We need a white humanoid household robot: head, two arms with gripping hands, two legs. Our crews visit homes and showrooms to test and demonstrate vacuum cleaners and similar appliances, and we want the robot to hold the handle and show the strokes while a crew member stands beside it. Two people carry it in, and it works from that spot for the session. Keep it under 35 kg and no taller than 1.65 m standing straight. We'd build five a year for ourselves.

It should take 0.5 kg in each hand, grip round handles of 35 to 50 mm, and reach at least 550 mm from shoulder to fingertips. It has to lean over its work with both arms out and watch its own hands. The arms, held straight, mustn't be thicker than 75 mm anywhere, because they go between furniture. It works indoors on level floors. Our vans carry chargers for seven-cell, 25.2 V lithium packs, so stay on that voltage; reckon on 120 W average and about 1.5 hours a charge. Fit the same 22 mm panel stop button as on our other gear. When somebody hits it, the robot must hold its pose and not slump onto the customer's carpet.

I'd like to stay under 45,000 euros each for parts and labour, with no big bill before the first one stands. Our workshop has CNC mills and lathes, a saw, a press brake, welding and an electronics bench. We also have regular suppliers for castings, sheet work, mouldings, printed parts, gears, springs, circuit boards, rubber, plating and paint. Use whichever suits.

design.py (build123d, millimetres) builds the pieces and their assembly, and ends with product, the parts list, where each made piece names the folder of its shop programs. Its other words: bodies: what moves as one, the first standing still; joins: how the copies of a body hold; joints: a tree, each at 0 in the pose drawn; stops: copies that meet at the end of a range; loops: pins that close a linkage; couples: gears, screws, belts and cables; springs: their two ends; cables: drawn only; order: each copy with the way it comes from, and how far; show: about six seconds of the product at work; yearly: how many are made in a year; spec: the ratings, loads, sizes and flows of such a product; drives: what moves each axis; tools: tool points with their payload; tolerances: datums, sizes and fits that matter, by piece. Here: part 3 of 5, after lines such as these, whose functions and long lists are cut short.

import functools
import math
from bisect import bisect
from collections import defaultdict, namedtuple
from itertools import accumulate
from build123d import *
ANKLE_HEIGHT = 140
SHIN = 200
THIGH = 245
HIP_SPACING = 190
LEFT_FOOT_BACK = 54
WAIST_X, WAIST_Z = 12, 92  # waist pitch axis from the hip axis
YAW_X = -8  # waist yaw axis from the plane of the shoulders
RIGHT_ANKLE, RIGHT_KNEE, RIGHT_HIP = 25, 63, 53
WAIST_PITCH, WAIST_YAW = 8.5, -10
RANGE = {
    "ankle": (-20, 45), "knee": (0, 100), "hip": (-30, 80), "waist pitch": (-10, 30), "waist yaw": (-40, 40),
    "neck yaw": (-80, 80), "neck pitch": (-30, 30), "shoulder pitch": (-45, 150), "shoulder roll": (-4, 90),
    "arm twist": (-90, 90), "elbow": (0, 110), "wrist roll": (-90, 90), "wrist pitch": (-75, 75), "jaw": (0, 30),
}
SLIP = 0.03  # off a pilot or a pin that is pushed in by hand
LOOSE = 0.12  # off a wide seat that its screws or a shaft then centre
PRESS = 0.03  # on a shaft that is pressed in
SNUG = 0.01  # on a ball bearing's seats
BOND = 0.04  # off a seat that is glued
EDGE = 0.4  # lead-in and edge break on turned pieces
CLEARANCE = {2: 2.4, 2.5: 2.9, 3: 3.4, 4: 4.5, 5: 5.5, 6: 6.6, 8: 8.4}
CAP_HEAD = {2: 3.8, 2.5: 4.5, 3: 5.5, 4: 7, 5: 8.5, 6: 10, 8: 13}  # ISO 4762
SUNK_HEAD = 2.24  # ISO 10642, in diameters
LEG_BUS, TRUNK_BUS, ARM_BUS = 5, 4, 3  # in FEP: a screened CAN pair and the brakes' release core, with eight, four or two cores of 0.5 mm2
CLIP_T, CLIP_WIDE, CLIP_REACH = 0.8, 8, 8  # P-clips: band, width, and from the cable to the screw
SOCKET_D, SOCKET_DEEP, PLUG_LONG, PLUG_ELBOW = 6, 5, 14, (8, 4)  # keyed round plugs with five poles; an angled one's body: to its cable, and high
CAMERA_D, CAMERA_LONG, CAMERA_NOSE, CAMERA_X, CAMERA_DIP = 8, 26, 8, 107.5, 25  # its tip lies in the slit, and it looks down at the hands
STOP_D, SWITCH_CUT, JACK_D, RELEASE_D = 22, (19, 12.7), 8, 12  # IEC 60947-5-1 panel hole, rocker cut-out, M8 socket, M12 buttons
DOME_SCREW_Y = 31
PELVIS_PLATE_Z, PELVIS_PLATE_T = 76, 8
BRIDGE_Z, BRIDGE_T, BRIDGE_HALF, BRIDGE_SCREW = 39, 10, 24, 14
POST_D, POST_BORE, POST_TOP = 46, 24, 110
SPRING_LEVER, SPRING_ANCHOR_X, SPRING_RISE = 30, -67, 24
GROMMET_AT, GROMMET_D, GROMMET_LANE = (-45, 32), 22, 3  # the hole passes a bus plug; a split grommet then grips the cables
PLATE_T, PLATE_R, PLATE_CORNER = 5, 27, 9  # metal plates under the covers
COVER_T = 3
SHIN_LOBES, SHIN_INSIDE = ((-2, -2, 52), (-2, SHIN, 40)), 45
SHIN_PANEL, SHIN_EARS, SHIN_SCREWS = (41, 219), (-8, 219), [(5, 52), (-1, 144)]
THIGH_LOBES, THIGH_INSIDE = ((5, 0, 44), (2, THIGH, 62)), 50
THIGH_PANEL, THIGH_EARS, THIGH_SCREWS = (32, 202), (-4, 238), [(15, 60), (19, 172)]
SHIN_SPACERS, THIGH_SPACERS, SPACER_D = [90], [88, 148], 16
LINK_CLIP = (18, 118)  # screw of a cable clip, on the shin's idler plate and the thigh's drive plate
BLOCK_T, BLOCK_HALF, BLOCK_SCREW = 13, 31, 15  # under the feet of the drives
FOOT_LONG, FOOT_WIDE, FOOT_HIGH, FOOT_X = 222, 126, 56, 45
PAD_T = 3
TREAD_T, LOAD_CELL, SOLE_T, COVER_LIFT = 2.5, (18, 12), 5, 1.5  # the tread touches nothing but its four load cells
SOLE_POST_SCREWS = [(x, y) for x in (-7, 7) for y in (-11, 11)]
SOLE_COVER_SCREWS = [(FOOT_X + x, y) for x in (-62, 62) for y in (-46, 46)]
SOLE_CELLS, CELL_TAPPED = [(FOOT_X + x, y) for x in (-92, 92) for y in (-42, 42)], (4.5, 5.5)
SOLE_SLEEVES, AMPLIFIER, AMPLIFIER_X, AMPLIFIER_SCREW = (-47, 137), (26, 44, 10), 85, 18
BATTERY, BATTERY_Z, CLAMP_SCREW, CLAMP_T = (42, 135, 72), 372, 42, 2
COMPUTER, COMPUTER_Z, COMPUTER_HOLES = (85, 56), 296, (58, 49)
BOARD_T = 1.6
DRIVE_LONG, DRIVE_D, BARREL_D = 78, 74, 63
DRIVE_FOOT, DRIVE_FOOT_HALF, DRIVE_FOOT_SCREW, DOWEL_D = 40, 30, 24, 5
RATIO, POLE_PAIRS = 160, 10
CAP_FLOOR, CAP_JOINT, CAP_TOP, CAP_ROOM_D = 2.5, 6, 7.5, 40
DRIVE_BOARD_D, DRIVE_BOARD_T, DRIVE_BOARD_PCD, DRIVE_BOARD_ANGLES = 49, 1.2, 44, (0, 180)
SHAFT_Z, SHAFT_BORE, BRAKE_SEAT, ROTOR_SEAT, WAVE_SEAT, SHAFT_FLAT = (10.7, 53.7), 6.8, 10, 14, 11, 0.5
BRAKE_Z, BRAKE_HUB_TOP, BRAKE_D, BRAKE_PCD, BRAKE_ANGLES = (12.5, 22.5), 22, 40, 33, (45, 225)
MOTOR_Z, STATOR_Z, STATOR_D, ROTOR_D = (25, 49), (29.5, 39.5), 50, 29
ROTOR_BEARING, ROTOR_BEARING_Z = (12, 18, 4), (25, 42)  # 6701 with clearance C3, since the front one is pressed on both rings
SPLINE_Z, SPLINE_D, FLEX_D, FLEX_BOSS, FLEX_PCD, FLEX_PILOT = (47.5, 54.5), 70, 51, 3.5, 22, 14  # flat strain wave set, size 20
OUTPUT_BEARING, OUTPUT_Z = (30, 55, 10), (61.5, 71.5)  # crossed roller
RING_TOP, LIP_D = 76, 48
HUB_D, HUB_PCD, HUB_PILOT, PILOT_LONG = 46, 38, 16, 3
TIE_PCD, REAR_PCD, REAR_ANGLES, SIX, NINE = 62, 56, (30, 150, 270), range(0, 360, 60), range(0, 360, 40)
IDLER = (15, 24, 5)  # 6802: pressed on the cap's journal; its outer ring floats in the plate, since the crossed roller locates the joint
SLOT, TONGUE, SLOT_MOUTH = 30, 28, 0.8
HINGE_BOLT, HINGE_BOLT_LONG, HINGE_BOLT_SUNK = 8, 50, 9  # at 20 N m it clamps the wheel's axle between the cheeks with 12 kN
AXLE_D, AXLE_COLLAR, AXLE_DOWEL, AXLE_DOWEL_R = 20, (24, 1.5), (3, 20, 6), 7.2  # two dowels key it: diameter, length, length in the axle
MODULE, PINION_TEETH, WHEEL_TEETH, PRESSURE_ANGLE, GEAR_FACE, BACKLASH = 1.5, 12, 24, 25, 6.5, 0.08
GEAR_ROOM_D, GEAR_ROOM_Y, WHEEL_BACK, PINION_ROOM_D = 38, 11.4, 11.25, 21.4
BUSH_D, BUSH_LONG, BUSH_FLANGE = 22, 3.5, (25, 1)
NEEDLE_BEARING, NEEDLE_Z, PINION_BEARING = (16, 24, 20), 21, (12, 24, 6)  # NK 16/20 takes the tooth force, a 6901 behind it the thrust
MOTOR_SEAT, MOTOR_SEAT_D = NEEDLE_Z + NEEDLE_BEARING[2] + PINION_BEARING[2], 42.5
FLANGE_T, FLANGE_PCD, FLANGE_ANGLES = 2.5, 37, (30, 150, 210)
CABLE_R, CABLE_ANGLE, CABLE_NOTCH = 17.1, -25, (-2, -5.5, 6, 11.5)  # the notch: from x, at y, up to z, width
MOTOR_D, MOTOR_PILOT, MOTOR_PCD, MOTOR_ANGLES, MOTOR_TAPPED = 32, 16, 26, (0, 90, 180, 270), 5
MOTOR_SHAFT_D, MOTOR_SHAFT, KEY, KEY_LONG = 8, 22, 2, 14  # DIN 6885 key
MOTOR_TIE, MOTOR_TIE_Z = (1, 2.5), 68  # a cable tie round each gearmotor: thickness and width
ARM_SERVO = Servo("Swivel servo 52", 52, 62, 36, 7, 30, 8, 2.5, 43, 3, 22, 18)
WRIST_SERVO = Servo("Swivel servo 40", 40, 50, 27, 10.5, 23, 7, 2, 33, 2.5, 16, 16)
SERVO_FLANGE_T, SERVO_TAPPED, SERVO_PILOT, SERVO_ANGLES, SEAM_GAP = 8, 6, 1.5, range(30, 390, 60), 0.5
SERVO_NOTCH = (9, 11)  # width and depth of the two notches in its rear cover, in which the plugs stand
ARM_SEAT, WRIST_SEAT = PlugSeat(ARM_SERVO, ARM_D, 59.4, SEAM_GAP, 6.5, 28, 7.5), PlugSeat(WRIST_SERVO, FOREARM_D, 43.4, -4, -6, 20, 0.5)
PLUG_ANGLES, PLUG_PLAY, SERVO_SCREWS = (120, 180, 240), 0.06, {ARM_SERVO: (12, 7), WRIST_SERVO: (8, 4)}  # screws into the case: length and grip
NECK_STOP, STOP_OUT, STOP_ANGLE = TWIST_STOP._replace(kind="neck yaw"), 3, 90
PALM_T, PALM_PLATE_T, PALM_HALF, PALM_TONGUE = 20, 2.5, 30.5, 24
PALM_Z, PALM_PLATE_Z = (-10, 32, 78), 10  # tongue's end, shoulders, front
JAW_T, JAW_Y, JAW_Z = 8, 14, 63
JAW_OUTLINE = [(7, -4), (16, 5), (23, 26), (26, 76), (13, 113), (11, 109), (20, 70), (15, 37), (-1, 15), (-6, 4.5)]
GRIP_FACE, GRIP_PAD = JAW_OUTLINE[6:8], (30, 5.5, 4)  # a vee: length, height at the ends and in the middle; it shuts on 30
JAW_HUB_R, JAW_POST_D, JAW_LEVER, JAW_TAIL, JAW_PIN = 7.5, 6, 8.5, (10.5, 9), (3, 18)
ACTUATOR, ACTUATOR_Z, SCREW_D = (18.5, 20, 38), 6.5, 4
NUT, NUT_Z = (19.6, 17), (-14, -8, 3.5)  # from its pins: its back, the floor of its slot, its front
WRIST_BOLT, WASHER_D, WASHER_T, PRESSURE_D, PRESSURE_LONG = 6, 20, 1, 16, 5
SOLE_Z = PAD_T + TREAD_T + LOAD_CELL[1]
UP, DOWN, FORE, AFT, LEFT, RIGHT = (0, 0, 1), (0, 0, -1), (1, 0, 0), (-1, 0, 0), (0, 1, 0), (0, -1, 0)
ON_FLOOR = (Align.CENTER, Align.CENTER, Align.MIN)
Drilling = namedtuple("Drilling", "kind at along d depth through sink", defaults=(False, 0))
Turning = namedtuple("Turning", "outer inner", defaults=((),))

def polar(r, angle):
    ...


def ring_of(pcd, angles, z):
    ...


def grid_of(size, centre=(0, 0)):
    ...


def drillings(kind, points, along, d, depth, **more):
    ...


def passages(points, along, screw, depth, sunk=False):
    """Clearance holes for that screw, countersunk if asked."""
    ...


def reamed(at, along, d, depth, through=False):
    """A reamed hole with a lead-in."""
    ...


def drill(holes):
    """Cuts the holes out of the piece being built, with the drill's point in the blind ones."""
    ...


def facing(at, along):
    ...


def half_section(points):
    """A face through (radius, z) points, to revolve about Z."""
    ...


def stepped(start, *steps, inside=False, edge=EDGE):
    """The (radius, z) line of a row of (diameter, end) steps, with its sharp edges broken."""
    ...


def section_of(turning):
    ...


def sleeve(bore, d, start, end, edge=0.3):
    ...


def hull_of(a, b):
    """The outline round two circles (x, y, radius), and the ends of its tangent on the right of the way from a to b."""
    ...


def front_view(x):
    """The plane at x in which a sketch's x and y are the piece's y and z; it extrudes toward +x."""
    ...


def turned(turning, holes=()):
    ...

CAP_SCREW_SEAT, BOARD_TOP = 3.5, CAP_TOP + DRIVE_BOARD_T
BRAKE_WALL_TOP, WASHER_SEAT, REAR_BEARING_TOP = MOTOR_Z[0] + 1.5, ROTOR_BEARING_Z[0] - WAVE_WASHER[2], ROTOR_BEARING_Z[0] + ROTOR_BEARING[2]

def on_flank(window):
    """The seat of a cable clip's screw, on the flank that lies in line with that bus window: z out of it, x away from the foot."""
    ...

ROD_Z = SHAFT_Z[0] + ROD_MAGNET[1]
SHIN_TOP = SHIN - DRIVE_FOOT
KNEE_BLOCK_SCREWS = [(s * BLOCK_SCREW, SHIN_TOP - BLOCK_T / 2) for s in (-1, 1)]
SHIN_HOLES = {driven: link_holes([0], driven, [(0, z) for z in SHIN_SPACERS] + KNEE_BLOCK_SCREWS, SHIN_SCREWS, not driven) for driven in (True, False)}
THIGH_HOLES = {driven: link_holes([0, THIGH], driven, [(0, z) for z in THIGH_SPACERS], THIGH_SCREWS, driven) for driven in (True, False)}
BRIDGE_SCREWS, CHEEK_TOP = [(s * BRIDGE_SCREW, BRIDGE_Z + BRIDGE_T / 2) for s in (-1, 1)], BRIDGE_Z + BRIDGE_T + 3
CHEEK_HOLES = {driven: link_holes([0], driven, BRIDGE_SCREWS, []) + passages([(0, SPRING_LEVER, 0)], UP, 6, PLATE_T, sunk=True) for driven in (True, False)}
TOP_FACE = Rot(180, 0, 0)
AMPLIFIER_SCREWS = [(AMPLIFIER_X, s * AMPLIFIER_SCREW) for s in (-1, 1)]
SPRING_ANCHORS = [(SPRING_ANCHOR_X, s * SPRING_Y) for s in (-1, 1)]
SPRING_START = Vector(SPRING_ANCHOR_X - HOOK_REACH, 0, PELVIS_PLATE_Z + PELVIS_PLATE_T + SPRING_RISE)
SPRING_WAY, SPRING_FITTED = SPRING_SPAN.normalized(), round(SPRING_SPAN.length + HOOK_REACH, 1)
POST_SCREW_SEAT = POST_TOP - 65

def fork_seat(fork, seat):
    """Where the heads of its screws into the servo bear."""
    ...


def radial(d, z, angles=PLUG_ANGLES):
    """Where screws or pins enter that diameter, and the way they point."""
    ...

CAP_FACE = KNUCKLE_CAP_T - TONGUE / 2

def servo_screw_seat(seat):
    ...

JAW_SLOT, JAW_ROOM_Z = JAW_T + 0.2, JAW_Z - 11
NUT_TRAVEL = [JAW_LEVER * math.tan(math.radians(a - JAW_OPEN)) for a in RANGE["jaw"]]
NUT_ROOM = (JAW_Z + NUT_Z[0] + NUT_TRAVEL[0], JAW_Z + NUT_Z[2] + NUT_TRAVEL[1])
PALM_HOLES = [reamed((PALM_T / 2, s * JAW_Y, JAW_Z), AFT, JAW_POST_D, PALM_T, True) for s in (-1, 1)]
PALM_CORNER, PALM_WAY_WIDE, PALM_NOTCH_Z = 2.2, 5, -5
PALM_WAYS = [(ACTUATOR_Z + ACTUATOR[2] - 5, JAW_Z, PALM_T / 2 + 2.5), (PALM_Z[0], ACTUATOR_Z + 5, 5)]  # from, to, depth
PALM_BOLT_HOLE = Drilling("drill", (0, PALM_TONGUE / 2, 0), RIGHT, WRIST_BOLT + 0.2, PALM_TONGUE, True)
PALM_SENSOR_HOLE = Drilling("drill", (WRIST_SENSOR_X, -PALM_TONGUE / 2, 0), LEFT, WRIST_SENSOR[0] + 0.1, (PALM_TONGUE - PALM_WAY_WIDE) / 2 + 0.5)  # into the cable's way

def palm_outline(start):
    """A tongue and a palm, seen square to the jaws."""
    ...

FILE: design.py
def make_palm():
    with BuildPart() as palm:
        extrude(front_view(-PALM_T / 2) * palm_outline(PALM_Z[0]), amount=PALM_T, dir=FORE)
        # A slot for the jaws, in the plane of the screw
        with Locations((0, 0, JAW_ROOM_Z)):
            Box(JAW_SLOT, 3 * PALM_HALF, PALM_Z[2], align=ON_FLOOR, mode=Mode.SUBTRACT)
        # The nut's guide, and a notch that lets the cable round the wrist's bolt, right through
        with BuildSketch(front_view(-PALM_T / 2)):
            with Locations((0, sum(NUT_ROOM) / 2)):
                RectangleRounded(NUT[1] + 0.1, NUT_ROOM[1] - NUT_ROOM[0], PALM_CORNER)
            with Locations((0, PALM_NOTCH_Z)):
                RectangleRounded(PALM_WAY_WIDE, PALM_TONGUE, PALM_CORNER, align=(Align.CENTER, Align.MAX))
        extrude(amount=PALM_T, mode=Mode.SUBTRACT)
        # The actuator's pocket and the ways of its screw and its cable, from the back
        with BuildSketch(front_view(-PALM_T / 2)):
            with Locations((0, ACTUATOR_Z + ACTUATOR[2] / 2)):
                RectangleRounded(ACTUATOR[1] + 0.1, ACTUATOR[2] + 0.1, PALM_CORNER)
        extrude(amount=ACTUATOR[0], mode=Mode.SUBTRACT)
        for start, end, deep in PALM_WAYS:
            with BuildSketch(front_view(-PALM_T / 2)):
                with Locations((0, start)):
                    Rectangle(PALM_WAY_WIDE, end - start, align=(Align.CENTER, Align.MIN))
            extrude(amount=deep, mode=Mode.SUBTRACT)
        drill([*PALM_HOLES, PALM_BOLT_HOLE, PALM_SENSOR_HOLE])
    return palm.part


PALM_PLATE_HOLES = passages([(s * JAW_Y, JAW_Z, PALM_PLATE_T) for s in (-1, 1)], DOWN, 3, PALM_PLATE_T)


def make_palm_plate():
    with BuildPart() as plate:
        extrude(palm_outline(PALM_PLATE_Z), amount=PALM_PLATE_T, dir=UP)
        drill(PALM_PLATE_HOLES)
    return plate.part


JAW_HOLE = Drilling("ream", (0, 0, JAW_T), DOWN, JAW_POST_D + 0.08, JAW_T, True)


def make_jaw():
    """Flat, with its pivot at the origin; the nut's pin runs in the slot of its tail."""
    with BuildPart() as jaw:
        with BuildSketch() as face:
            Polygon(*JAW_OUTLINE, align=None)
            Circle(JAW_HUB_R)
            Rectangle(*JAW_TAIL, align=(Align.MAX, Align.CENTER))
            fillet(face.vertices().filter_by(lambda v: v.Y > 12), 0.8)
            with Locations((-JAW_TAIL[0], 0)):
                SlotCenterToCenter(2 * (JAW_TAIL[0] - JAW_LEVER) + 1, JAW_PIN[0] + 0.1, mode=Mode.SUBTRACT)
        extrude(amount=JAW_T)
        drill([JAW_HOLE])
    return jaw.part


def make_grip_pad():
    long, ends, middle = GRIP_PAD
    with BuildPart() as pad:
        with BuildSketch():
            Polygon((-long / 2, 0), (long / 2, 0), (long / 2, ends), (0, middle), (-long / 2, ends), align=None)
        extrude(amount=JAW_T)
    return pad.part


JAW_POST = Turning(stepped(0, (JAW_POST_D + PRESS, PALM_T), edge=0.3))
JAW_POST_HOLES = [Drilling("tap", (0, 0, 0), UP, 3, 6.5), Drilling("tap", (0, 0, PALM_T), DOWN, 3, 6.5)]


def make_jaw_post():
    return turned(JAW_POST, JAW_POST_HOLES)


NUT_PIN_Y, NUT_SLOT = JAW_Y - JAW_LEVER, JAW_T + 0.4
NUT_PIN_HOLES = [reamed((NUT[0] / 2, s * NUT_PIN_Y, 0), AFT, JAW_PIN[0] - PRESS, NUT[0], True) for s in (-1, 1)]
NUT_THREAD = Drilling("tap", (0, 0, NUT_Z[0]), UP, SCREW_D, NUT_Z[1] - NUT_Z[0], True)


def make_jaw_nut():
    """A clevis round the jaws' tails, so that the screw is loaded along its axis only."""
    with BuildPart() as nut:
        with BuildSketch(Plane.YZ):
            with Locations((0, NUT_Z[0])):
                RectangleRounded(NUT[1], NUT_Z[2] - NUT_Z[0], 2.4, align=(Align.CENTER, Align.MIN))
        extrude(amount=NUT[0] / 2, both=True)
        with Locations((0, 0, NUT_Z[1])):
            Box(NUT_SLOT, 2 * NUT[1], NUT[1], align=ON_FLOOR, mode=Mode.SUBTRACT)
        drill([*NUT_PIN_HOLES, NUT_THREAD])
    return nut.part


PRESSURE_BUSH = Turning(stepped(0, (PRESSURE_D - 0.05, PRESSURE_LONG), edge=0.3), stepped(0, (WRIST_BOLT + 0.1, PRESSURE_LONG), inside=True, edge=0))


def make_pressure_bush():
    """Passes the wrist bolt's force through the fork's cheek to the friction washers."""
    return turned(PRESSURE_BUSH)


def make_friction_washer():
    with BuildPart() as washer:
        with BuildSketch():
            Circle(WASHER_D / 2)
            Circle(CLEARANCE[WRIST_BOLT] / 2, mode=Mode.SUBTRACT)
        extrude(amount=WASHER_T)
    return washer.part


def ring(bore, d, start, end, edge=0.3):
    with BuildPart() as piece:
        revolve(sleeve(bore, d, start, end, edge), Axis.Z)
    return piece.part


def ring_with_flat(bore, d, start, end):
    with BuildPart() as piece:
        revolve(sleeve(bore, d, start, end), Axis.Z)
        with Locations((0, SHAFT_FLAT - bore / 2, start)):
            Box(0.6 * bore, 2 * SHAFT_FLAT, end - start, align=(Align.CENTER, Align.MAX, Align.MIN))
    return piece.part


def bearing_ring(size, outer):
    bore, d, wide = size
    between = bore + 0.32 * (d - bore)
    return ring(between + 0.2, d, 0, wide) if outer else ring(bore, between, 0, wide)


def make_screw(name):
    """A standard screw or pin from its name, such as ISO4762 M4x12."""
    kind, size = name.split()
    d, long = map(float, size.lstrip("M").split("x"))
    r, tip = d / 2, [(0, -long), (0.38 * d, -long), (d / 2, 0.12 * d - long)]
    if kind == "ISO2338":
        return ring(0, d, 0, long)
    head, key, top = {
        "ISO4762": lambda: ([(r, 0), (CAP_HEAD[d] / 2, 0), (CAP_HEAD[d] / 2, 0.9 * d), (0.45 * CAP_HEAD[d], d)], 0.8 * d, d),
        "ISO10642": lambda: ([(r, -0.62 * d), (SUNK_HEAD * r, 0)], 0.62 * d, 0),
        "ISO7380": lambda: ([(r, 0), (0.95 * d, 0), (0.95 * d, 0.08 * d), (0.86 * d, 0.22 * d), (0.4 * d, 0.55 * d)], 0.62 * d, 0.55 * d),
        "TAPPING": lambda: ([(r, 0), (0.95 * d, 0), (0.95 * d, 0.48 * d), (0.62 * d, 0.83 * d)], 0.6 * d, 0.83 * d),
    }[kind]()
    if kind == "TAPPING":
        tip = [(0, -long), (0.1 * d, -long), (r, 0.8 * d - long)]
    with BuildPart() as screw:
        revolve(half_section([*tip, *head, (0, top)]), Axis.Z)
        with BuildSketch(Plane.XY.offset(top)):
            RegularPolygon(key / 2, 6, major_radius=False)
        extrude(amount=-0.4 * d, mode=Mode.SUBTRACT)
    return screw.part


def make_stator():
    winding = (STATOR_D - 3, ROTOR_D + 3)
    return turned(Turning(
        stepped(STATOR_Z[0] - 2.5, (winding[0], STATOR_Z[0]), (STATOR_D - BOND, STATOR_Z[1]), (winding[0], STATOR_Z[1] + 2)),
        stepped(STATOR_Z[0] - 2.5, (winding[1], STATOR_Z[0]), (ROTOR_D + 1, STATOR_Z[1]), (winding[1], STATOR_Z[1] + 2), inside=True),
    ))


BRAKE_SCREW_SEAT, BRAKE_HUB_D = BRAKE_Z[0] + 2, 18


def make_brake():
    seats = ring_of(BRAKE_PCD, BRAKE_ANGLES, BRAKE_Z[0])
    return turned(
        Turning(stepped(BRAKE_Z[0], (BRAKE_D, BRAKE_Z[1])), stepped(BRAKE_Z[0], (BRAKE_HUB_D + 0.4, BRAKE_Z[1]), inside=True)),
        [*passages(seats, UP, 2.5, BRAKE_Z[1] - BRAKE_Z[0]), *drillings("flat", seats, UP, 5, BRAKE_SCREW_SEAT - BRAKE_Z[0])],
    )


def make_circular_spline():
    return turned(
        Turning(stepped(SPLINE_Z[0], (SPLINE_D - SLIP, SPLINE_Z[1])), stepped(SPLINE_Z[0], (FLEX_D + 0.4, SPLINE_Z[1]), inside=True)),
        passages(ring_of(TIE_PCD, SIX, SPLINE_Z[0]), UP, 3, SPLINE_Z[1] - SPLINE_Z[0]),
    )

FLEX_SEAT = OUTPUT_Z[0] - FLEX_BOSS


def make_flexspline():
    return turned(
        Turning(
            stepped(SPLINE_Z[0] + 1, (FLEX_D, FLEX_SEAT + 1), (OUTPUT_BEARING[0] + 4, OUTPUT_Z[0]), edge=0),
            stepped(SPLINE_Z[0] + 1, (FLEX_D - 1.6, FLEX_SEAT), (FLEX_PILOT, OUTPUT_Z[0]), inside=True, edge=0),
        ),
        [*passages(ring_of(FLEX_PCD, NINE, FLEX_SEAT), UP, 4, FLEX_BOSS), reamed((0, 0, OUTPUT_Z[0]), DOWN, FLEX_PILOT, FLEX_BOSS, True)],
    )


KEYWAY_TOP, MOTOR_SOCKET_ANGLES = MOTOR_SHAFT_D / 2 + KEY / 2 + 0.1, (CABLE_ANGLE, CABLE_ANGLE + 180)


def make_gearmotor(motor):
    """Its mounting face at z = 0, its shaft toward -z; the bus goes in and out at two sockets in its side."""
    sockets = [Drilling("flat", (*polar(MOTOR_D / 2, angle), motor.long - 6), (*polar(-1, angle), 0), SOCKET_D, SOCKET_DEEP) for angle in MOTOR_SOCKET_ANGLES]
    return turned(
        Turning(
            stepped(-2, (MOTOR_PILOT - SLIP, 0), (MOTOR_D - 0.2, motor.long)),
            stepped(-2, (MOTOR_SHAFT_D + 0.1, 4.95), (MOTOR_D - 11.9, 10), (0, motor.long), inside=True, edge=0),
        ),
        drillings("flat", ring_of(MOTOR_PCD, MOTOR_ANGLES, 0), UP, 3, MOTOR_TAPPED) + sockets,
    )


def make_gearmotor_shaft():
    with BuildPart() as shaft:
        revolve(section_of(Turning(stepped(-MOTOR_SHAFT, (MOTOR_SHAFT_D, 5), (MOTOR_D - 12, 9.95), edge=0.3))), Axis.Z)
        with BuildSketch(Plane.XY.offset(1 - MOTOR_SHAFT)):
            Rectangle(KEYWAY_TOP - 0.2, KEY, align=(Align.MIN, Align.CENTER))
        extrude(amount=KEY_LONG)
    return shaft.part


def make_servo(servo):
    """Its case; the bus goes in and out at two sockets, sunk in notches of its rear cover."""
    wide, deep = SERVO_NOTCH
    with BuildPart() as case:
        revolve(section_of(Turning(
            stepped(SERVO_PILOT + SEAM_GAP, (servo.nose - SLIP, servo.face), (servo.d, servo.long)),
            stepped(SERVO_PILOT + SEAM_GAP, (servo.flange + 0.1, SERVO_FLANGE_T + 0.05), (servo.bore, servo.long), inside=True),
        )), Axis.Z)
        with BuildSketch(Plane.XY.offset(servo.long)):
            with PolarLocations(servo.socket_r + wide / 2, 2):
                SlotCenterToCenter(wide, wide)
        extrude(amount=-deep, mode=Mode.SUBTRACT)
        drill([
            *drillings("flat", ring_of(servo.case_pcd, SERVO_ANGLES, servo.face), UP, servo.case_screw, SERVO_TAPPED),
            *drillings("flat", ring_of(2 * servo.socket_r, (0, 180), servo.long - deep), DOWN, SOCKET_D, SOCKET_DEEP),
        ])
    return case.part


def make_servo_output(servo):
    return turned(
        Turning(stepped(0, (servo.flange - SLIP, SERVO_FLANGE_T), edge=0.3), stepped(0, (servo.bore, SERVO_FLANGE_T), inside=True)),
        drillings("flat", ring_of(servo.pcd, SIX, 0), UP, servo.screw, SERVO_TAPPED),
    )


def bevel_gear(teeth, mate, hub, first_tooth=0):
    """Straight bevel teeth about +z with the cone's apex at the origin, on a body that ends in the (radius, z) points of hub."""
    cone = math.atan2(teeth, mate)
    slant = MODULE * math.hypot(teeth, mate) / 2
    virtual, toe = slant * math.tan(cone), 1 - GEAR_FACE / slant
    involute = lambda r: math.tan(a := math.acos(min(virtual * math.cos(math.radians(PRESSURE_ANGLE)) / r, 1))) - a
    heel = lambda h: (slant * math.sin(cone) + h * math.cos(cone), slant * math.cos(cone) - h * math.sin(cone))

    def flank(h, side):
        (r, z), half = heel(h), (math.pi * MODULE - BACKLASH) / 4 / virtual + involute(virtual) - involute(virtual + h)
        return Vector(r, side * half * (virtual + h), z)

    heights = [k * MODULE for k in (-1.4, -0.6, 0, 0.5, 1)]
    corners = [flank(h, 1) for h in heights] + [flank(h, -1) for h in heights[::-1]]
    tooth = Solid.make_loft([Wire.make_polygon([p * f for p in corners]) for f in (toe + 0.005, 0.995)], ruled=True)
    root, inner = heel(-1.25 * MODULE), heel(-1.6 * MODULE)
    with BuildPart() as gear:
        revolve(half_section([(0, inner[1] * toe), (inner[0] * toe, inner[1] * toe), (root[0] * toe, root[1] * toe), root, inner, *hub, (0, hub[-1][1])]), Axis.Z)
        with PolarLocations(0, teeth, first_tooth):
            add(tooth)
    return gear.part


def make_bevel_wheel():
    """One piece with its hollow axle, whose collar and back run between the flanges of the bushes."""
    half, thrust, collar = (SLOT - SLIP) / 2, GEAR_ROOM_Y - BUSH_FLANGE[1] - SLIP, CAP_FACE + BUSH_FLANGE[1] + LOOSE
    recess, journal = BUSH_FLANGE[0] / 2 + 0.5, AXLE_D - SLIP
    with BuildPart() as wheel:
        add(bevel_gear(WHEEL_TEETH, PINION_TEETH, [(MODULE * WHEEL_TEETH / 2 - 1.3, WHEEL_BACK), (recess, WHEEL_BACK), (recess, thrust)]))
        revolve(section_of(Turning(stepped(-half, (journal, collar), (AXLE_COLLAR[0], collar + AXLE_COLLAR[1]), (journal, half)))), Axis.Z)
        drill([
            *passages([(0, 0, -half)], UP, HINGE_BOLT, 2 * half),
            *drillings("flat", [(0, s * AXLE_DOWEL_R, -half) for s in (-1, 1)], UP, AXLE_DOWEL[0] + SLIP, AXLE_DOWEL[1] + 1),  # deep enough to punch the dowels into
        ])
    return wheel.part


PINION_BEARING_Z = MOTOR_SEAT - PINION_BEARING[2]


def make_bevel_pinion():
    """The needles run on its hardened shank."""
    race, shank, end = (NEEDLE_BEARING[0] - SLIP) / 2, (PINION_BEARING[0] + SNUG) / 2, MOTOR_SEAT - 0.5
    hub = [(race, NEEDLE_Z - 1.5), (race, PINION_BEARING_Z - 1), (shank + 1.5, PINION_BEARING_Z), (shank, PINION_BEARING_Z), (shank, end - EDGE), (shank - EDGE, end)]
    with BuildPart() as pinion:
        add(bevel_gear(PINION_TEETH, WHEEL_TEETH, hub, 180 / PINION_TEETH))
        with BuildSketch(Plane.XY.offset(MOTOR_SEAT + FLANGE_T - MOTOR_SHAFT - 1)):
            Circle((MOTOR_SHAFT_D + SLIP) / 2)
            Rectangle(KEYWAY_TOP, KEY + SNUG, align=(Align.MIN, Align.CENTER))
        extrude(amount=MOTOR_SHAFT, mode=Mode.SUBTRACT)
    return pinion.part


def make_flanged_bush():
    """The flange lies on z = 0, the sleeve below it."""
    start = BUSH_FLANGE[1] - BUSH_LONG
    return turned(Turning(stepped(start, (BUSH_D, 0), BUSH_FLANGE, edge=0.2), stepped(start, (AXLE_D, BUSH_FLANGE[1]), inside=True, edge=0.2)))


def make_load_cell():
    d, high = LOAD_CELL
    return turned(Turning(stepped(0, (d - 8, 1), (d, high))), [Drilling("flat", (0, 0, 0), UP, 3, CELL_TAPPED[0]), Drilling("flat", (0, 0, high), DOWN, 3, CELL_TAPPED[1])])


def make_sole_amplifier():
    with BuildPart() as amplifier:
        with BuildSketch():
            RectangleRounded(*AMPLIFIER[:2], 3)
        extrude(amount=AMPLIFIER[2])
        drill(passages([(0, s * AMPLIFIER_SCREW, 0) for s in (-1, 1)], UP, 3, AMPLIFIER[2]))
    return amplifier.part


def make_camera():
    return turned(Turning([(1, 0), (CAMERA_D / 2, CAMERA_NOSE), (CAMERA_D / 2, CAMERA_LONG)]))


def make_jaw_actuator():
    """In line: driver 8 long, flat motor 10 and gearhead 14 of 16 across, and thrust bearing 6."""
    with BuildPart() as case:
        with BuildSketch(front_view(-PALM_T / 2)):
            with Locations((0, ACTUATOR_Z + ACTUATOR[2] / 2)):
                RectangleRounded(ACTUATOR[1], ACTUATOR[2], 2.3)
        extrude(amount=ACTUATOR[0])
        drill([Drilling("flat", (0, 0, ACTUATOR_Z + ACTUATOR[2]), DOWN, SCREW_D + 0.1, 8)])
    return case.part


LEAD_SCREW_Z = (ACTUATOR_Z + ACTUATOR[2] - 7.9, round(JAW_Z + NUT_Z[1] + NUT_TRAVEL[1], 1))


def make_battery():
    with BuildPart() as battery:
        with BuildSketch():
            RectangleRounded(*BATTERY[1:], 6)
        extrude(amount=BATTERY[0])
    return battery.part


def make_computer():
    with BuildPart() as computer:
        with BuildSketch():
            RectangleRounded(*COMPUTER, 3)
            with Locations(grid_of(COMPUTER_HOLES)):
                Circle(1.35, mode=Mode.SUBTRACT)
        extrude(amount=BOARD_T)
        with BuildSketch(Plane.XY.offset(BOARD_T)):
            Rectangle(34, 34)
            with GridLocations(COMPUTER[0] - 16, 0, 2, 1):
                Rectangle(16, 36)
        extrude(amount=14)
    return computer.part


def make_stop_button():
    return turned(Turning(stepped(-32, (STOP_D - 2, -14), (STOP_D, 0), (30, 5), (16, 11), (36, 20), edge=1)))


def make_main_switch():
    with BuildPart() as switch:
        Box(*SWITCH_CUT, 11, align=(Align.CENTER, Align.CENTER, Align.MAX))
        Box(21, 15, 2, align=ON_FLOOR)
        with BuildSketch(Plane.XZ):
            Polygon((-8.3, 2), (8.3, 2), (8.3, 3.1), (-8.3, 5.1), align=None)
        extrude(amount=5, both=True)
        with GridLocations(7, 0, 2, 1):
            Box(0.8, 4.8, 17.1, align=(Align.CENTER, Align.CENTER, Align.MAX))
    return switch.part


def make_charge_socket():
    return turned(Turning(stepped(-13, (6.5, -8), (JACK_D, 0), (10, 2)), stepped(-13, (0, -7), (5.6, 2), inside=True)))


def make_release_button():
    """Its button lies sunk in its collar, so that a knock doesn't work it."""
    return turned(Turning(stepped(-18, (RELEASE_D - 3, -12), (RELEASE_D, 0), (16, 3)), stepped(-18, (0, 2), (9, 3), inside=True)))


def make_angled_plug():
    """Its pins point to -z, and its cable leaves toward +x."""
    reach, high = PLUG_ELBOW
    with BuildPart() as plug:
        revolve(sleeve(0, SOCKET_D, -SOCKET_DEEP, 1), Axis.Z)
        with BuildSketch():
            with Locations((reach, 0)):
                RectangleRounded(reach + SOCKET_D / 2 + 0.2, SOCKET_D + 0.4, 1.5, align=(Align.MAX, Align.CENTER))
        extrude(amount=high)
    return plug.part


def make_cable_clip(d):
    """Its screw is on the z axis, and its cable runs along y."""
    with BuildPart() as clip:
        with BuildSketch(Plane.XZ):
            with Locations((-CLIP_REACH, 0)):
                Rectangle(CLIP_REACH + 4, 2 * CLIP_T, align=Align.MIN)
            with Locations((-CLIP_REACH, CLIP_T + d / 2)):
                Circle(d / 2 + CLIP_T)
                Circle(d / 2, mode=Mode.SUBTRACT)
        extrude(amount=CLIP_WIDE / 2, both=True)
        drill(passages([(0, 0, 0)], UP, 3, 2 * CLIP_T))
    return clip.part


def make_cable_tie():
    """Drawn tight round a gearmotor and the cables on its +x side."""
    (thick, wide), r = MOTOR_TIE, (MOTOR_D - 0.2) / 2
    with BuildPart() as tie:
        with BuildSketch():
            add(hull_of((0, 0, r + thick), (CABLE_R - 1, 0, 4 + thick))[0])
            with Locations((0, -r - 2)):
                Rectangle(4.5, 3.5)
            add(hull_of((0, 0, r), (CABLE_R - 1, 0, 4))[0], mode=Mode.SUBTRACT)
        extrude(amount=wide)
    return tie.part


def make_pelvis_grommet():
    with BuildPart() as grommet:
        revolve(sleeve(0, GROMMET_D, 0, PELVIS_PLATE_T, 0.6), Axis.Z)
        drill([Drilling("drill", (s * GROMMET_LANE, s * GROMMET_LANE, 0), UP, d, PELVIS_PLATE_T, True) for s, d in ((-1, LEG_BUS), (1, TRUNK_BUS))])
    return grommet.part


def make_thin_nut(d, across, thick):
    with BuildPart() as nut:
        with BuildSketch():
            RegularPolygon(across / 2, 6, major_radius=False)
            Circle(d / 2, mode=Mode.SUBTRACT)
        extrude(amount=thick)
    return nut.part


def make_led():
    with BuildPart() as led:
        Cylinder(2.9, 1, align=ON_FLOOR)
        Cylinder(2.5, 6.1, align=ON_FLOOR)
        with Locations((0, 0, 6.1)):
            Sphere(2.5)
        Box(3, 0.5, 4, align=(Align.CENTER, Align.CENTER, Align.MAX))
    return led.part


# ================================================================ where each copy stands, what holds it, and the order of assembly
PLACES, BODIES = defaultdict(list), defaultdict(list)
JOINS, JOINTS, COUPLES, LOOPS, STOPS, SPRINGS, DRIVES, TOOLS, CABLES = ([] for _ in range(9))
SIDES = {"right": -1, "left": 1}
# Screws in metal go in with medium thread lock
FASTENERS = {"ISO4762": "Cap screw", "ISO10642": "Countersunk screw", "ISO7380": "Button screw", "TAPPING": "Tapping screw", "ISO2338": "Dowel"}
STANDARD, DRIVE_CASES = {}, {}  # piece -> its standard name; joint -> the body and the frame of its large drive
CLIPS = {}  # name -> the body and the frame of a cable clip's eye


def spot(frame, at=(0, 0, 0)):
    return [round(v, 4) for v in (frame * Pos(*at)).position]


def way(frame, along):
    return [round(v, 7) for v in (frame * Pos(*along)).position - frame.position]


def laid(origin, x_dir, z_dir):
    return Plane(origin=origin, x_dir=x_dir, z_dir=z_dir).location


def put(piece, body, place):
    PLACES[piece].append(place)
    BODIES[body].append(copy := f"{piece}-{len(PLACES[piece])}")
    return copy


def join(kind, *pairs):
    JOINS.extend([a, b, kind] for a, b in pairs)


def fastener(standard, bright=False):
    kind, size = standard.split()
    STANDARD[piece := f"{FASTENERS[kind]} {size}" + " bright" * bright] = standard
    return piece


class Bench:
    """A group of copies that is built aside, step by step; directions and places count in its frame."""

    def __init__(self, name, frame):
        self.name, self.frame, self.steps = name, frame, []

    def step(self, copies, *moves):
        ways = [way(self.frame, move) for move in moves]
        path = {"path": ways} if len(ways) > 1 else {"from": way(self.frame, Vector(moves[0]).normalized()), "travel": Vector(moves[0]).length} if ways else {}
        self.steps.append({"put": list(copies), **path})
        return copies

    def add(self, piece, body, place=Location(), *moves):
        return self.step([put(piece, body, self.frame * place)], *moves)[0]

    def add_all(self, piece, body, places, *moves):
        return self.step([put(piece, body, self.frame * place) for place in places], *moves)

    def add_pair(self, pieces, bodies, places, *moves):
        return self.step([put(piece, body, self.frame * place) for piece, body, place in zip(pieces, bodies, places)], *moves)

    def bearing(self, name, inner_body, outer_body, place, *moves):
        return self.add_pair((f"{name} inner ring", f"{name} outer ring"), (inner_body, outer_body), (place, place), *moves)

    def screws(self, standard, body, seats, along, place=Location(), clear=2, bright=False):
        """Screws whose heads bear on the seats, driven in along that direction."""
        back = -Vector(along)
        out = Vector(way(place, back)) * (float(standard.split("x")[1]) + clear)
        return self.add_all(fastener(standard, bright), body, [place * facing(seat, back) for seat in seats], out)

    def dowel(self, body, place, into, long=12):
        """A dowel, 7 deep in the face at place, whose z points out."""
        pin = self.add(fastener(f"ISO2338 {DOWEL_D}x{long}"), body, place * Pos(0, 0, -7), way(place, (0, 0, 10)))
        join("press", (pin, into))

    def clip(self, name, d, body, place, screw="ISO7380 M3x6"):
        """A P-clip for a cable of d, with its screw at place."""
        copy = self.add(f"Cable clip {d}", body, place, way(place, (0, 0, 8)))
        self.screws(screw, body, [(0, 0, 2 * CLIP_T)], DOWN, place)
        CLIPS[name] = body, self.frame * place * Pos(-CLIP_REACH, 0, CLIP_T + d / 2)
        return copy

    def drive_clip(self, joint, window, d):
        """On that drive's case, so that no movement of the cable reaches the socket behind the window."""
        body, frame = DRIVE_CASES[joint]
        self.clip(joint, d, body, self.frame.inverse() * frame * on_flank(window).location)

    def mount(self, group, *moves):
        self.steps.append({"group": group.name, "steps": group.steps})
        self.step([f"@{group.name}"], *moves)


def hinge(name, on, moves, frame, axis, kind=None, stands=0, **more):
    """With a kind, it has that range, counted from where it stands."""
    span = {"range": [round(end - stands, 2) for end in RANGE[kind]]} if kind else {}
    JOINTS.append({"name": name, "type": "hinge", "on": on, "moves": moves, "at": spot(frame), "axis": way(frame, axis), **span, **more})


def driven(joint, by, rated, peak, speed, **more):
    DRIVES.append({"joint": joint, "by": list(by), "rated": rated, "peak": peak, "speed": speed, **more})


# ---------------------------------------------------------------- large drive
ACROSS = Pos(0, -DRIVE_LONG / 2, 0) * Rot(-90, 0, 0)  # between a link's plates, foot up, output to the left
FOOT_DOWN = Rot(0, 180, 0) * ACROSS
DRIVE_FOOT_FACE = laid((0, -DRIVE_FOOT, DRIVE_LONG / 2), FORE, RIGHT)


def large_drive(joint, frame, case, hub_frame, out, turns, idler=False):
    """turns: +1 if the hub turns about the drive's +z against the case as the joint's value rises, else -1; idler: its cap bears a second plate."""
    rotor, turned_by = f"{joint} rotor", frame.inverse() * hub_frame
    bench, DRIVE_CASES[joint] = Bench(f"{joint} drive", frame), (case, frame)
    bench.housing = bench.add("Motor housing", case)
    front = bench.bearing("Rotor bearing", rotor, case, Pos(0, 0, ROTOR_BEARING_Z[1]), (0, 0, -25))
    stator = bench.add("Stator", case, Location(), (0, 0, -20))

    spindle = Bench(f"{joint} shaft", frame)
    shaft = spindle.add("Rotor shaft", rotor)
    magnets = spindle.add("Rotor", rotor, Location(), (0, 0, -30))
    bench.mount(spindle, (0, 0, -32))

    shield = Bench(f"{joint} shield", frame)
    brake_housing = shield.add("Brake housing", case)
    shield.add("Wave washer", case, Pos(0, 0, WASHER_SEAT), (0, 0, 8))
    rear = shield.bearing("Rotor bearing", rotor, case, Pos(0, 0, ROTOR_BEARING_Z[0]), (0, 0, 6))
    brake, brake_hub = shield.add_pair(("Brake", "Brake hub"), (case, rotor), (Location(), Location()), (0, 0, -18))
    shield.screws("ISO4762 M2.5x12", case, ring_of(BRAKE_PCD, BRAKE_ANGLES, BRAKE_SCREW_SEAT), UP)
    bench.mount(shield, (0, 0, -20))
    poles = bench.add("Magnet ring", rotor, Location(), (0, 0, -8))
    wave = bench.add("Wave generator", rotor, Location(), (0, 0, 8))
    bench.add("Circular spline", case, Location(), (0, 0, 9))

    output = Bench(f"{joint} output", frame)
    bearing_housing = output.add("Bearing housing", case)
    rollers = output.bearing("Output bearing", out, case, Pos(0, 0, OUTPUT_Z[0]), (0, 0, 12))
    hub = output.add("Output hub", out, turned_by, (0, 0, 14))
    flexspline = output.add("Flexspline", out, turned_by, (0, 0, -15))
    output.screws("ISO4762 M4x12", out, ring_of(FLEX_PCD, NINE, FLEX_SEAT), UP, turned_by)
    rod = output.add("Encoder rod", out, Pos(0, 0, ROD_Z), (0, 0, -22))
    magnet = output.add("Encoder magnet", out, Pos(0, 0, SHAFT_Z[0]), (0, 0, -5))
    bench.mount(output, (0, 0, 46))
    bench.add("Bearing ring", case, Location(), (0, 0, 12))
    bench.screws("ISO10642 M3x35", case, ring_of(TIE_PCD, SIX, RING_TOP), DOWN)

    lid = Bench(f"{joint} cap", frame)
    cap = lid.add("Drive cap", case)
    if idler:  # pressed on while the cap is bare and lies on the anvil
        inner, _ = lid.bearing("Idler bearing", case, out, Pos(0, 0, -IDLER[2]), (0, 0, -8))
        join("press", (inner, cap))
    lid.add("Drive board", case, Pos(0, 0, CAP_TOP), (0, 0, 8))
    lid.screws("ISO4762 M2x6", case, ring_of(DRIVE_BOARD_PCD, DRIVE_BOARD_ANGLES, BOARD_TOP), DOWN)
    bench.mount(lid, (0, 0, -10))
    bench.screws("ISO4762 M2.5x25", case, ring_of(REAR_PCD, REAR_ANGLES, CAP_SCREW_SEAT), UP)

    join("press", (front[1], bench.housing), (front[0], shaft), (rear[0], shaft), (brake_hub, shaft), (wave, shaft),
         (rollers[1], bearing_housing), (rollers[0], hub))
    join("glue", (stator, bench.housing), (magnets, shaft), (poles, shaft), (rod, hub), (magnet, rod))
    hinge(rotor, case, rotor, frame, UP)
    COUPLES.append({"follows": rotor, "drive": joint, "ratio": -RATIO * turns, "between": [wave, flexspline], "unit": True})
    driven(joint, (stator, magnets), 28, 64, 90, brake=True)
    return bench


def foot_screws(bench, drive, standard, body, through):
    """The two screws into a drive's foot, through that much metal."""
    bench.screws(standard, body, [(s * DRIVE_FOOT_SCREW, 0, through) for s in (-1, 1)], DOWN, bench.frame.inverse() * drive.frame * DRIVE_FOOT_FACE)


def foot_dowel(drive, body, long=12):
    drive.dowel(body, DRIVE_FOOT_FACE, drive.housing, long)


# ---------------------------------------------------------------- legs
DRIVE_PLATE, IDLER_PLATE = laid((0, DRIVE_LONG / 2, 0), AFT, LEFT), laid((0, -DRIVE_LONG / 2, 0), FORE, RIGHT)
PLATE_FACE = DRIVE_LONG / 2 + PLATE_T
PELVIS_TILT = RIGHT_ANKLE - RIGHT_KNEE + RIGHT_HIP


def leg_angles(back):
    """Ankle, knee and hip of a leg whose foot stands flat, so far behind the right foot's place."""
    z, x, _ = Vector(polar(SHIN, RIGHT_ANKLE)) + Vector(polar(THIGH, RIGHT_ANKLE - RIGHT_KNEE)) + Vector(0, back)
    knee = math.acos((x * x + z * z - SHIN**2 - THIGH**2) / (2 * SHIN * THIGH))
    ankle = math.degrees(math.atan2(x, z) + math.atan2(THIGH * math.sin(knee), SHIN + THIGH * math.cos(knee)))
    return ankle, math.degrees(knee), PELVIS_TILT - ankle + math.degrees(knee)


FOOT_BACK, LEG_JOINTS = {"right": 0, "left": LEFT_FOOT_BACK}, ("ankle", "knee", "hip")
LEG_POSE = {side: leg_angles(back) for side, back in FOOT_BACK.items()}


def leg_frames(side):
    ankle, knee, _ = LEG_POSE[side]
    foot = Pos(-FOOT_BACK[side], SIDES[side] * HIP_SPACING / 2, 0)
    shin = foot * Pos(0, 0, ANKLE_HEIGHT) * Rot(0, ankle, 0)
    return foot, shin, shin * Pos(0, 0, SHIN) * Rot(0, -knee, 0)


PELVIS_FRAME = leg_frames("right")[2] * Pos(0, HIP_SPACING / 2, THIGH) * Rot(0, RIGHT_HIP, 0)
WAIST_FRAME = PELVIS_FRAME * Pos(WAIST_X, 0, WAIST_Z) * Rot(0, WAIST_PITCH, 0)
TRUNK_FRAME = WAIST_FRAME * Rot(0, 0, WAIST_YAW) * Pos(-YAW_X, 0, 0)


def hub_screws(bench, body, z):
    bench.screws("ISO10642 M4x10", body, [(x, PLATE_FACE, z + y) for x, y, _ in ring_of(HUB_PCD, SIX, 0)], RIGHT)


def plate_screws(bench, body, side, points):
    bench.screws("ISO10642 M5x16", body, [(x, side * PLATE_FACE, z) for x, z in points], (0, -side, 0))


def idler_plate(frame, piece, body):
    group = Bench(f"{body} idler plate", frame)
    group.add(piece, body, IDLER_PLATE)
    return group


def cover_screws(bench, body, standard, inside, points):
    for s in (-1, 1):
        bench.screws(standard, body, [(x, s * (inside + COVER_T), z) for x, z in points], (0, -s, 0), bright=True)


def build_foot(side, drive, frame):
    body, top = f"{side} foot", SOLE_Z + SOLE_T
    bench = Bench(body, frame)
    bench.add("Ankle post", body, Pos(0, 0, top))
    bench.mount(drive, (0, 0, 10))
    foot_screws(bench, drive, "ISO4762 M6x25", body, BLOCK_T)
    shoe = Bench(f"{side} shoe", frame)
    sole = shoe.add("Sole plate", body, Pos(0, 0, SOLE_Z))
    sleeves = shoe.add_all("Cable sleeve", body, [Pos(x, 0, SOLE_Z) for x in SOLE_SLEEVES], (0, 0, -8))
    join("press", *((rubber, sole) for rubber in sleeves))
    shoe.add_all("Load cell", body, [Pos(x, y, PAD_T + TREAD_T) for x, y in SOLE_CELLS], (0, 0, -8))
    shoe.screws("ISO4762 M3x10", body, [(x, y, top) for x, y in SOLE_CELLS], DOWN)
    shoe.add("Sole amplifier", body, Pos(AMPLIFIER_X, 0, top), (0, 0, 10))
    shoe.screws("ISO4762 M3x16", body, [(x, y, top + AMPLIFIER[2]) for x, y in AMPLIFIER_SCREWS], DOWN)
    shoe.add("Foot cover", body, Location(), (0, 0, 40))
    shoe.screws("TAPPING 2.9x13", body, [(x, y, SOLE_Z) for x, y in SOLE_COVER_SCREWS], UP)
    bench.mount(shoe, (0, 0, -FOOT_HIGH))
    bench.screws("ISO10642 M5x16", body, [(x, y, SOLE_Z) for x, y in SOLE_POST_SCREWS], UP)
    tread = bench.add("Tread plate", body, Pos(0, 0, PAD_T), (0, 0, -8))
    bench.screws("ISO10642 M3x6", body, [(x, y, PAD_T) for x, y in SOLE_CELLS], UP)
    join("glue", (bench.add("Sole pad", body, Location(), (0, 0, -5)), tread))
    return bench


def build_leg(side):
    foot, shin, thigh = (f"{side} {link}" for link in ("foot", "shin", "thigh"))
    at_foot, at_shin, at_thigh = leg_frames(side)
    at_hip = PELVIS_FRAME * Pos(0, SIDES[side] * HIP_SPACING / 2, 0)
    ankle = large_drive(f"{side} ankle", at_foot * Pos(0, 0, ANKLE_HEIGHT) * FOOT_DOWN, foot, at_shin * ACROSS, shin, 1, idler=True)
    knee = large_drive(f"{side} knee", at_shin * Pos(0, 0, SHIN) * FOOT_DOWN, shin, at_thigh * ACROSS, thigh, -1, idler=True)
    hip = large_drive(f"{side} hip", at_hip * ACROSS, "pelvis", at_thigh * Pos(0, 0, THIGH) * ACROSS, thigh, -1, idler=True)
    for drive, body, long in ((ankle, foot, 12), (knee, shin, 12), (hip, "pelvis", 50)):
        foot_dowel(drive, body, long)

    for name, on, moves, frame, axis, stands in zip(LEG_JOINTS, (shin, thigh, "pelvis"), (foot, shin, thigh), (at_shin, at_thigh, at_hip), (RIGHT, LEFT, RIGHT), LEG_POSE[side]):
        hinge(f"{side} {name}", on, moves, frame, axis, name, stands)

    block = Bench(f"{side} knee", at_shin)
    block.add("Knee block", shin, Pos(0, 0, SHIN_TOP))
    block.mount(knee, (0, 0, 10))
    foot_screws(block, knee, "ISO4762 M6x25", shin, BLOCK_T)

    lower, points = Bench(f"{side} lower leg", at_shin), [(0, z) for z in SHIN_SPACERS] + KNEE_BLOCK_SCREWS
    lower.add("Shin drive plate", shin, DRIVE_PLATE)
    lower.mount(build_foot(side, ankle, at_foot), (0, -10, 0))
    hub_screws(lower, shin, 0)
    lower.add_all("Leg spacer", shin, [IDLER_PLATE * Pos(0, z, -DRIVE_LONG) for z in SHIN_SPACERS], (0, -10, 0))
    lower.mount(block, (0, -10, 0))
    plate_screws(lower, shin, 1, points)
    idler = idler_plate(at_shin, "Shin idler plate", shin)
    idler.clip(shin, LEG_BUS, shin, laid((LINK_CLIP[0], -DRIVE_LONG / 2, LINK_CLIP[1]), AFT, LEFT))
    lower.mount(idler, (0, -10, 0))
    plate_screws(lower, shin, -1, points)
    lower.drive_clip(f"{side} ankle", 1, LEG_BUS)
    lower.drive_clip(f"{side} knee", 1, LEG_BUS)

    leg, points = Bench(f"{side} leg", at_thigh), [(0, z) for z in THIGH_SPACERS]
    leg.add("Thigh drive plate", thigh, DRIVE_PLATE)
    leg.clip(thigh, LEG_BUS, thigh, laid((LINK_CLIP[0], DRIVE_LONG / 2, LINK_CLIP[1]), AFT, RIGHT))
    for group, z in ((lower, 0), (hip, THIGH)):
        leg.mount(group, (0, -10, 0))
        hub_screws(leg, thigh, z)
    leg.add_all("Leg spacer", thigh, [IDLER_PLATE * Pos(0, z, -DRIVE_LONG) for z in THIGH_SPACERS], (0, -10, 0))
    plate_screws(leg, thigh, 1, points)
    leg.add("Thigh idler plate", thigh, IDLER_PLATE, (0, -10, 0))
    plate_screws(leg, thigh, -1, points)
    leg.drive_clip(f"{side} hip", 1, LEG_BUS)
    leg.frame = at_shin
    leg.add("Shin cover", shin, Location(), way(at_shin.inverse(), (150, 0, 0)))
    cover_screws(leg, shin, "ISO10642 M4x10", SHIN_INSIDE, SHIN_SCREWS)
    leg.frame = at_thigh
    leg.add("Thigh cover", thigh, Location(), (130, 0, 0))
    cover_screws(leg, thigh, "ISO10642 M4x14", THIGH_INSIDE, THIGH_SCREWS)
    leg.frame = at_hip
    leg.add("Hip block", "pelvis", Pos(0, 0, DRIVE_FOOT), (0, 0, 50))
    return leg, hip


# ---------------------------------------------------------------- waist
def spring_post(bench, s):
    """On the waist's cheek on that side."""
    bench.add("Spring post", "waist", facing((0, s * PLATE_FACE, SPRING_LEVER), (0, s, 0)), (0, s * 10, 0))
    bench.screws("ISO10642 M6x16", "waist", [(0, s * DRIVE_LONG / 2, SPRING_LEVER)], (0, s, 0))


def hook_springs(robot):
    for _, y in SPRING_ANCHORS:
        start = SPRING_START + Vector(0, y, 0)
        spring = robot.add("Waist spring", "pelvis", laid(start, RIGHT, SPRING_WAY), (0, 0, 30))
        SPRINGS.append({"copy": spring, "from": ["pelvis", spot(PELVIS_FRAME, start)], "to": ["waist", spot(PELVIS_FRAME, start + SPRING_WAY * SPRING_FITTED)]})


def build_waist():
    pitch = large_drive("waist pitch", PELVIS_FRAME * Pos(WAIST_X, 0, WAIST_Z) * FOOT_DOWN, "pelvis", WAIST_FRAME * ACROSS, "waist", 1, idler=True)
    top = POST_TOP + DRIVE_LONG
    yaw = large_drive("waist yaw", TRUNK_FRAME * laid((YAW_X, 0, top), LEFT, DOWN), "trunk", WAIST_FRAME * laid((0, 0, top), FORE, DOWN), "waist", 1)
    foot_dowel(pitch, "pelvis")
    hinge("waist pitch", "pelvis", "waist", WAIST_FRAME, LEFT, "waist pitch", WAIST_PITCH)
    hinge("waist yaw", "waist", "trunk", WAIST_FRAME * Pos(0, 0, POST_TOP), UP, "waist yaw", WAIST_YAW)

    post = Bench("waist post", WAIST_FRAME)
    post.add("Waist post", "waist")
    post.add("Waist dome", "waist", Location(), (0, 0, 75))
    post.screws("TAPPING 2.9x13", "waist", [(0, s * DOME_SCREW_Y, BRIDGE_Z + 3) for s in (-1, 1)], UP)
    post.mount(yaw, (0, 0, 10))
    post.screws("ISO4762 M4x70", "waist", ring_of(HUB_PCD, SIX, POST_SCREW_SEAT), UP)

    waist = Bench("waist", WAIST_FRAME)
    waist.add("Waist drive cheek", "waist", DRIVE_PLATE)
    spring_post(waist, 1)
    waist.mount(pitch, (0, -10, 0))
    hub_screws(waist, "waist", 0)
    cheek = idler_plate(WAIST_FRAME, "Waist idler cheek", "waist")
    spring_post(cheek, -1)
    waist.mount(cheek, (0, -10, 0))
    waist.mount(post, (0, 0, 30))
    for s in (-1, 1):
        plate_screws(waist, "waist", s, BRIDGE_SCREWS)
    return waist, pitch, yaw


# ---------------------------------------------------------------- swivels and fork hinges
SERVO_RATINGS, SMALL_SPEED = {ARM_SERVO: (20, 6, 8), WRIST_SERVO: (6, 1.4, 2)}, 125  # watts, rated and peak N m; degrees a second
BEVEL_RATIO, BEVEL_EFFICIENCY = WHEEL_TEETH / PINION_TEETH, 0.9  # teeth and bushes together


def swivel(joint, piece, seat, case, body, at_pin, fork, turn):
    """A servo in its plug; at_pin is the frame of the fork's pin before the fork's turn."""
    bench, servo = Bench(f"{joint} swivel", at_pin * Pos(0, 0, -fork.seam) * TOP_FACE), seat.servo
    bench.plug, face = bench.add(piece, case), Pos(0, 0, seat.out)
    parts = bench.add_pair((servo.piece, f"{servo.piece} output"), (case, body), (face, face * Rot(0, 0, -turn)), (0, 0, 35))
    bench.screws(f"ISO4762 M{servo.case_screw}x{SERVO_SCREWS[servo][0]}", case, ring_of(servo.case_pcd, SERVO_ANGLES, servo_screw_seat(seat)), UP)
    sockets = ring_of(2 * servo.socket_r, (0, 180), seat.out + servo.long - SERVO_NOTCH[1] - SOCKET_DEEP)
    join("press", *((plug, parts[0]) for plug in bench.add_all("Bus plug", case, [Pos(*at) for at in sockets], (0, 0, 20))))
    driven(joint, parts, *SERVO_RATINGS[servo][1:], SMALL_SPEED, brake=True)
    return bench


def plug_in(bench, group, body, seat, seam):
    """Slides a swivel into its tube, and fixes it with three flush screws."""
    bench.mount(group, (0, 0, seat.out + seat.servo.long + 8))
    for at, along in radial(seat.tube, seam - seat.screws):
        bench.screws("ISO10642 M3x8", body, [at], along)

def fork_on(bench, group, joint, piece, body, at_fork, fork, seat, stop, stop_angle=STOP_ANGLE):
    """Screws a fork, with its stop pin, to the output of that swivel's servo."""
    frame, bench.frame, head = bench.frame, at_fork, Bench(f"{joint} fork", at_fork)
    copy = head.add(piece, body)
    pin = head.add(fastener(f"ISO2338 {stop.pin}x{stop.long}"), body, Pos(*polar(stop.pin_r, stop_angle), SEAM_GAP - fork.seam - seat.front - STOP_OUT), (0, 0, -stop.long))
    join("press", (pin, copy))
    bench.mount(head, (0, 0, 14))
    bench.screws("ISO4762 M3x12" if seat == ARM_SEAT else "ISO10642 M2.5x10", body, ring_of(seat.servo.pcd, SIX, fork_seat(fork, seat)), DOWN)
    STOPS.extend({"joint": joint, "at": end, "between": [pin, group.plug]} for known in JOINTS if known["name"] == joint for end in known["range"])
    bench.frame = frame
    return copy


def motor_socket(motor):
    return MOTOR_SEAT + FLANGE_T + motor.long - 6


def gearmotor(bench, motor, case, shaft, turned_by):
    face, flange = Pos(0, 0, FLANGE_T), Bench(f"{shaft} motor", bench.frame * Pos(0, 0, MOTOR_SEAT))
    flange.add("Motor flange 32", case)
    parts = flange.add_pair((motor.piece, f"{motor.piece} shaft"), (case, shaft), (face, face * turned_by), (0, 0, MOTOR_SHAFT + 2))
    flange.screws("ISO10642 M3x6", case, ring_of(MOTOR_PCD, MOTOR_ANGLES, 0), UP)
    bench.mount(flange, (0, 0, 40))
    bench.screws("ISO4762 M2.5x8", case, ring_of(FLANGE_PCD, FLANGE_ANGLES, MOTOR_SEAT + FLANGE_T), DOWN)
    for at, inward in radial(MOTOR_D, motor_socket(motor), MOTOR_SOCKET_ANGLES[:1 if case == "head" else 2]):
        join("press", (bench.add("Angled bus plug", case, laid(at, DOWN, -Vector(inward)), -8 * Vector(inward)), parts[0]))
    tie = bench.add("Cable tie", case, Pos(0, 0, MOTOR_TIE_Z) * Rot(0, 0, CABLE_ANGLE))
    bench.steps[-1]["in_place"] = "tied"
    join("tie", (tie, parts[0]))
    return parts


def geared_knuckle(joint, piece, motor, body, fork_body, at_fork, flex, sense):
    """A knuckle with its bevel gears and gearmotor; sense: +1 if it flexes about the fork's +y as the joint's value rises."""
    bench, pinion_body, spun = Bench(f"{joint} knuckle", at_fork * Rot(0, flex, 0)), f"{joint} pinion", Rot(0, 0, flex * BEVEL_RATIO)
    bench.housing = housing = bench.add(piece, body)
    bush = bench.add("Flanged bush", body, facing((0, GEAR_ROOM_Y, 0), RIGHT), (0, -TONGUE - 2, 0))
    wheel = bench.add("Bevel wheel", fork_body, Rot(0, -flex, 0) * laid((0, 0, 0), FORE, LEFT), (0, -SLOT - 2, 0))
    join("glue", (bench.add("Gear shield", body, Location(), (0, -TONGUE, 0)), housing))
    lid = Bench(f"{joint} gear cap", bench.frame)
    cap = lid.add("Knuckle cap", body, laid((0, -TONGUE / 2, 0), FORE, LEFT))
    cap_bush = lid.add("Flanged bush", body, facing((0, CAP_FACE, 0), LEFT), (0, 6, 0))
    bench.mount(lid, (0, -8, 0))
    shaft = Bench(pinion_body, bench.frame)
    pinion = shaft.add("Bevel pinion", pinion_body, spun)
    needles = shaft.add("Needle bearing", body, Pos(0, 0, NEEDLE_Z), (0, 0, 28))
    inner, outer = shaft.bearing("Pinion bearing", pinion_body, body, Pos(0, 0, PINION_BEARING_Z), (0, 0, 8))
    bench.mount(shaft, (0, 0, 50))
    parts = gearmotor(bench, motor, body, pinion_body, spun)
    join("press", (inner, pinion), (outer, housing), (needles, housing), (cap, housing), (bush, housing), (cap_bush, cap))
    hinge(pinion_body, body, pinion_body, bench.frame * Pos(0, 0, PINION_BEARING_Z), UP)
    COUPLES.append({"follows": pinion_body, "drive": joint, "ratio": sense * BEVEL_RATIO, "between": [pinion, wheel]})
    driven(joint, parts, *(round(torque * BEVEL_RATIO * BEVEL_EFFICIENCY, 1) for torque in (motor.rated, motor.peak)), SMALL_SPEED / BEVEL_RATIO, brake=True)
    return bench


def pin_in(bench, group, body, at_fork, fork, fork_copy, bright=False):
    """Sets a knuckle in its fork; two dowels key its wheel to one cheek, and the bolt draws both cheeks onto the wheel's axle."""
    frame, bench.frame, (d, long, deep) = bench.frame, at_fork, AXLE_DOWEL
    bench.mount(group, (0, 0, 45))
    dowels = bench.add_all(fastener(f"ISO2338 {d}x{long}"), body, [facing((0, deep - SLOT / 2, s * AXLE_DOWEL_R), RIGHT) for s in (-1, 1)], (0, -long - 5, 0))
    join("press", *((dowel, fork_copy) for dowel in dowels))
    bench.screws(f"ISO4762 M{HINGE_BOLT}x{HINGE_BOLT_LONG}", body, [(0, fork.d / 2 - HINGE_BOLT_SUNK, 0)], RIGHT, bright=bright)
    bench.frame = frame


# ---------------------------------------------------------------- hands and arms
GRIP_Z, GRIP_SPEED = JAW_Z + 70, 1.2
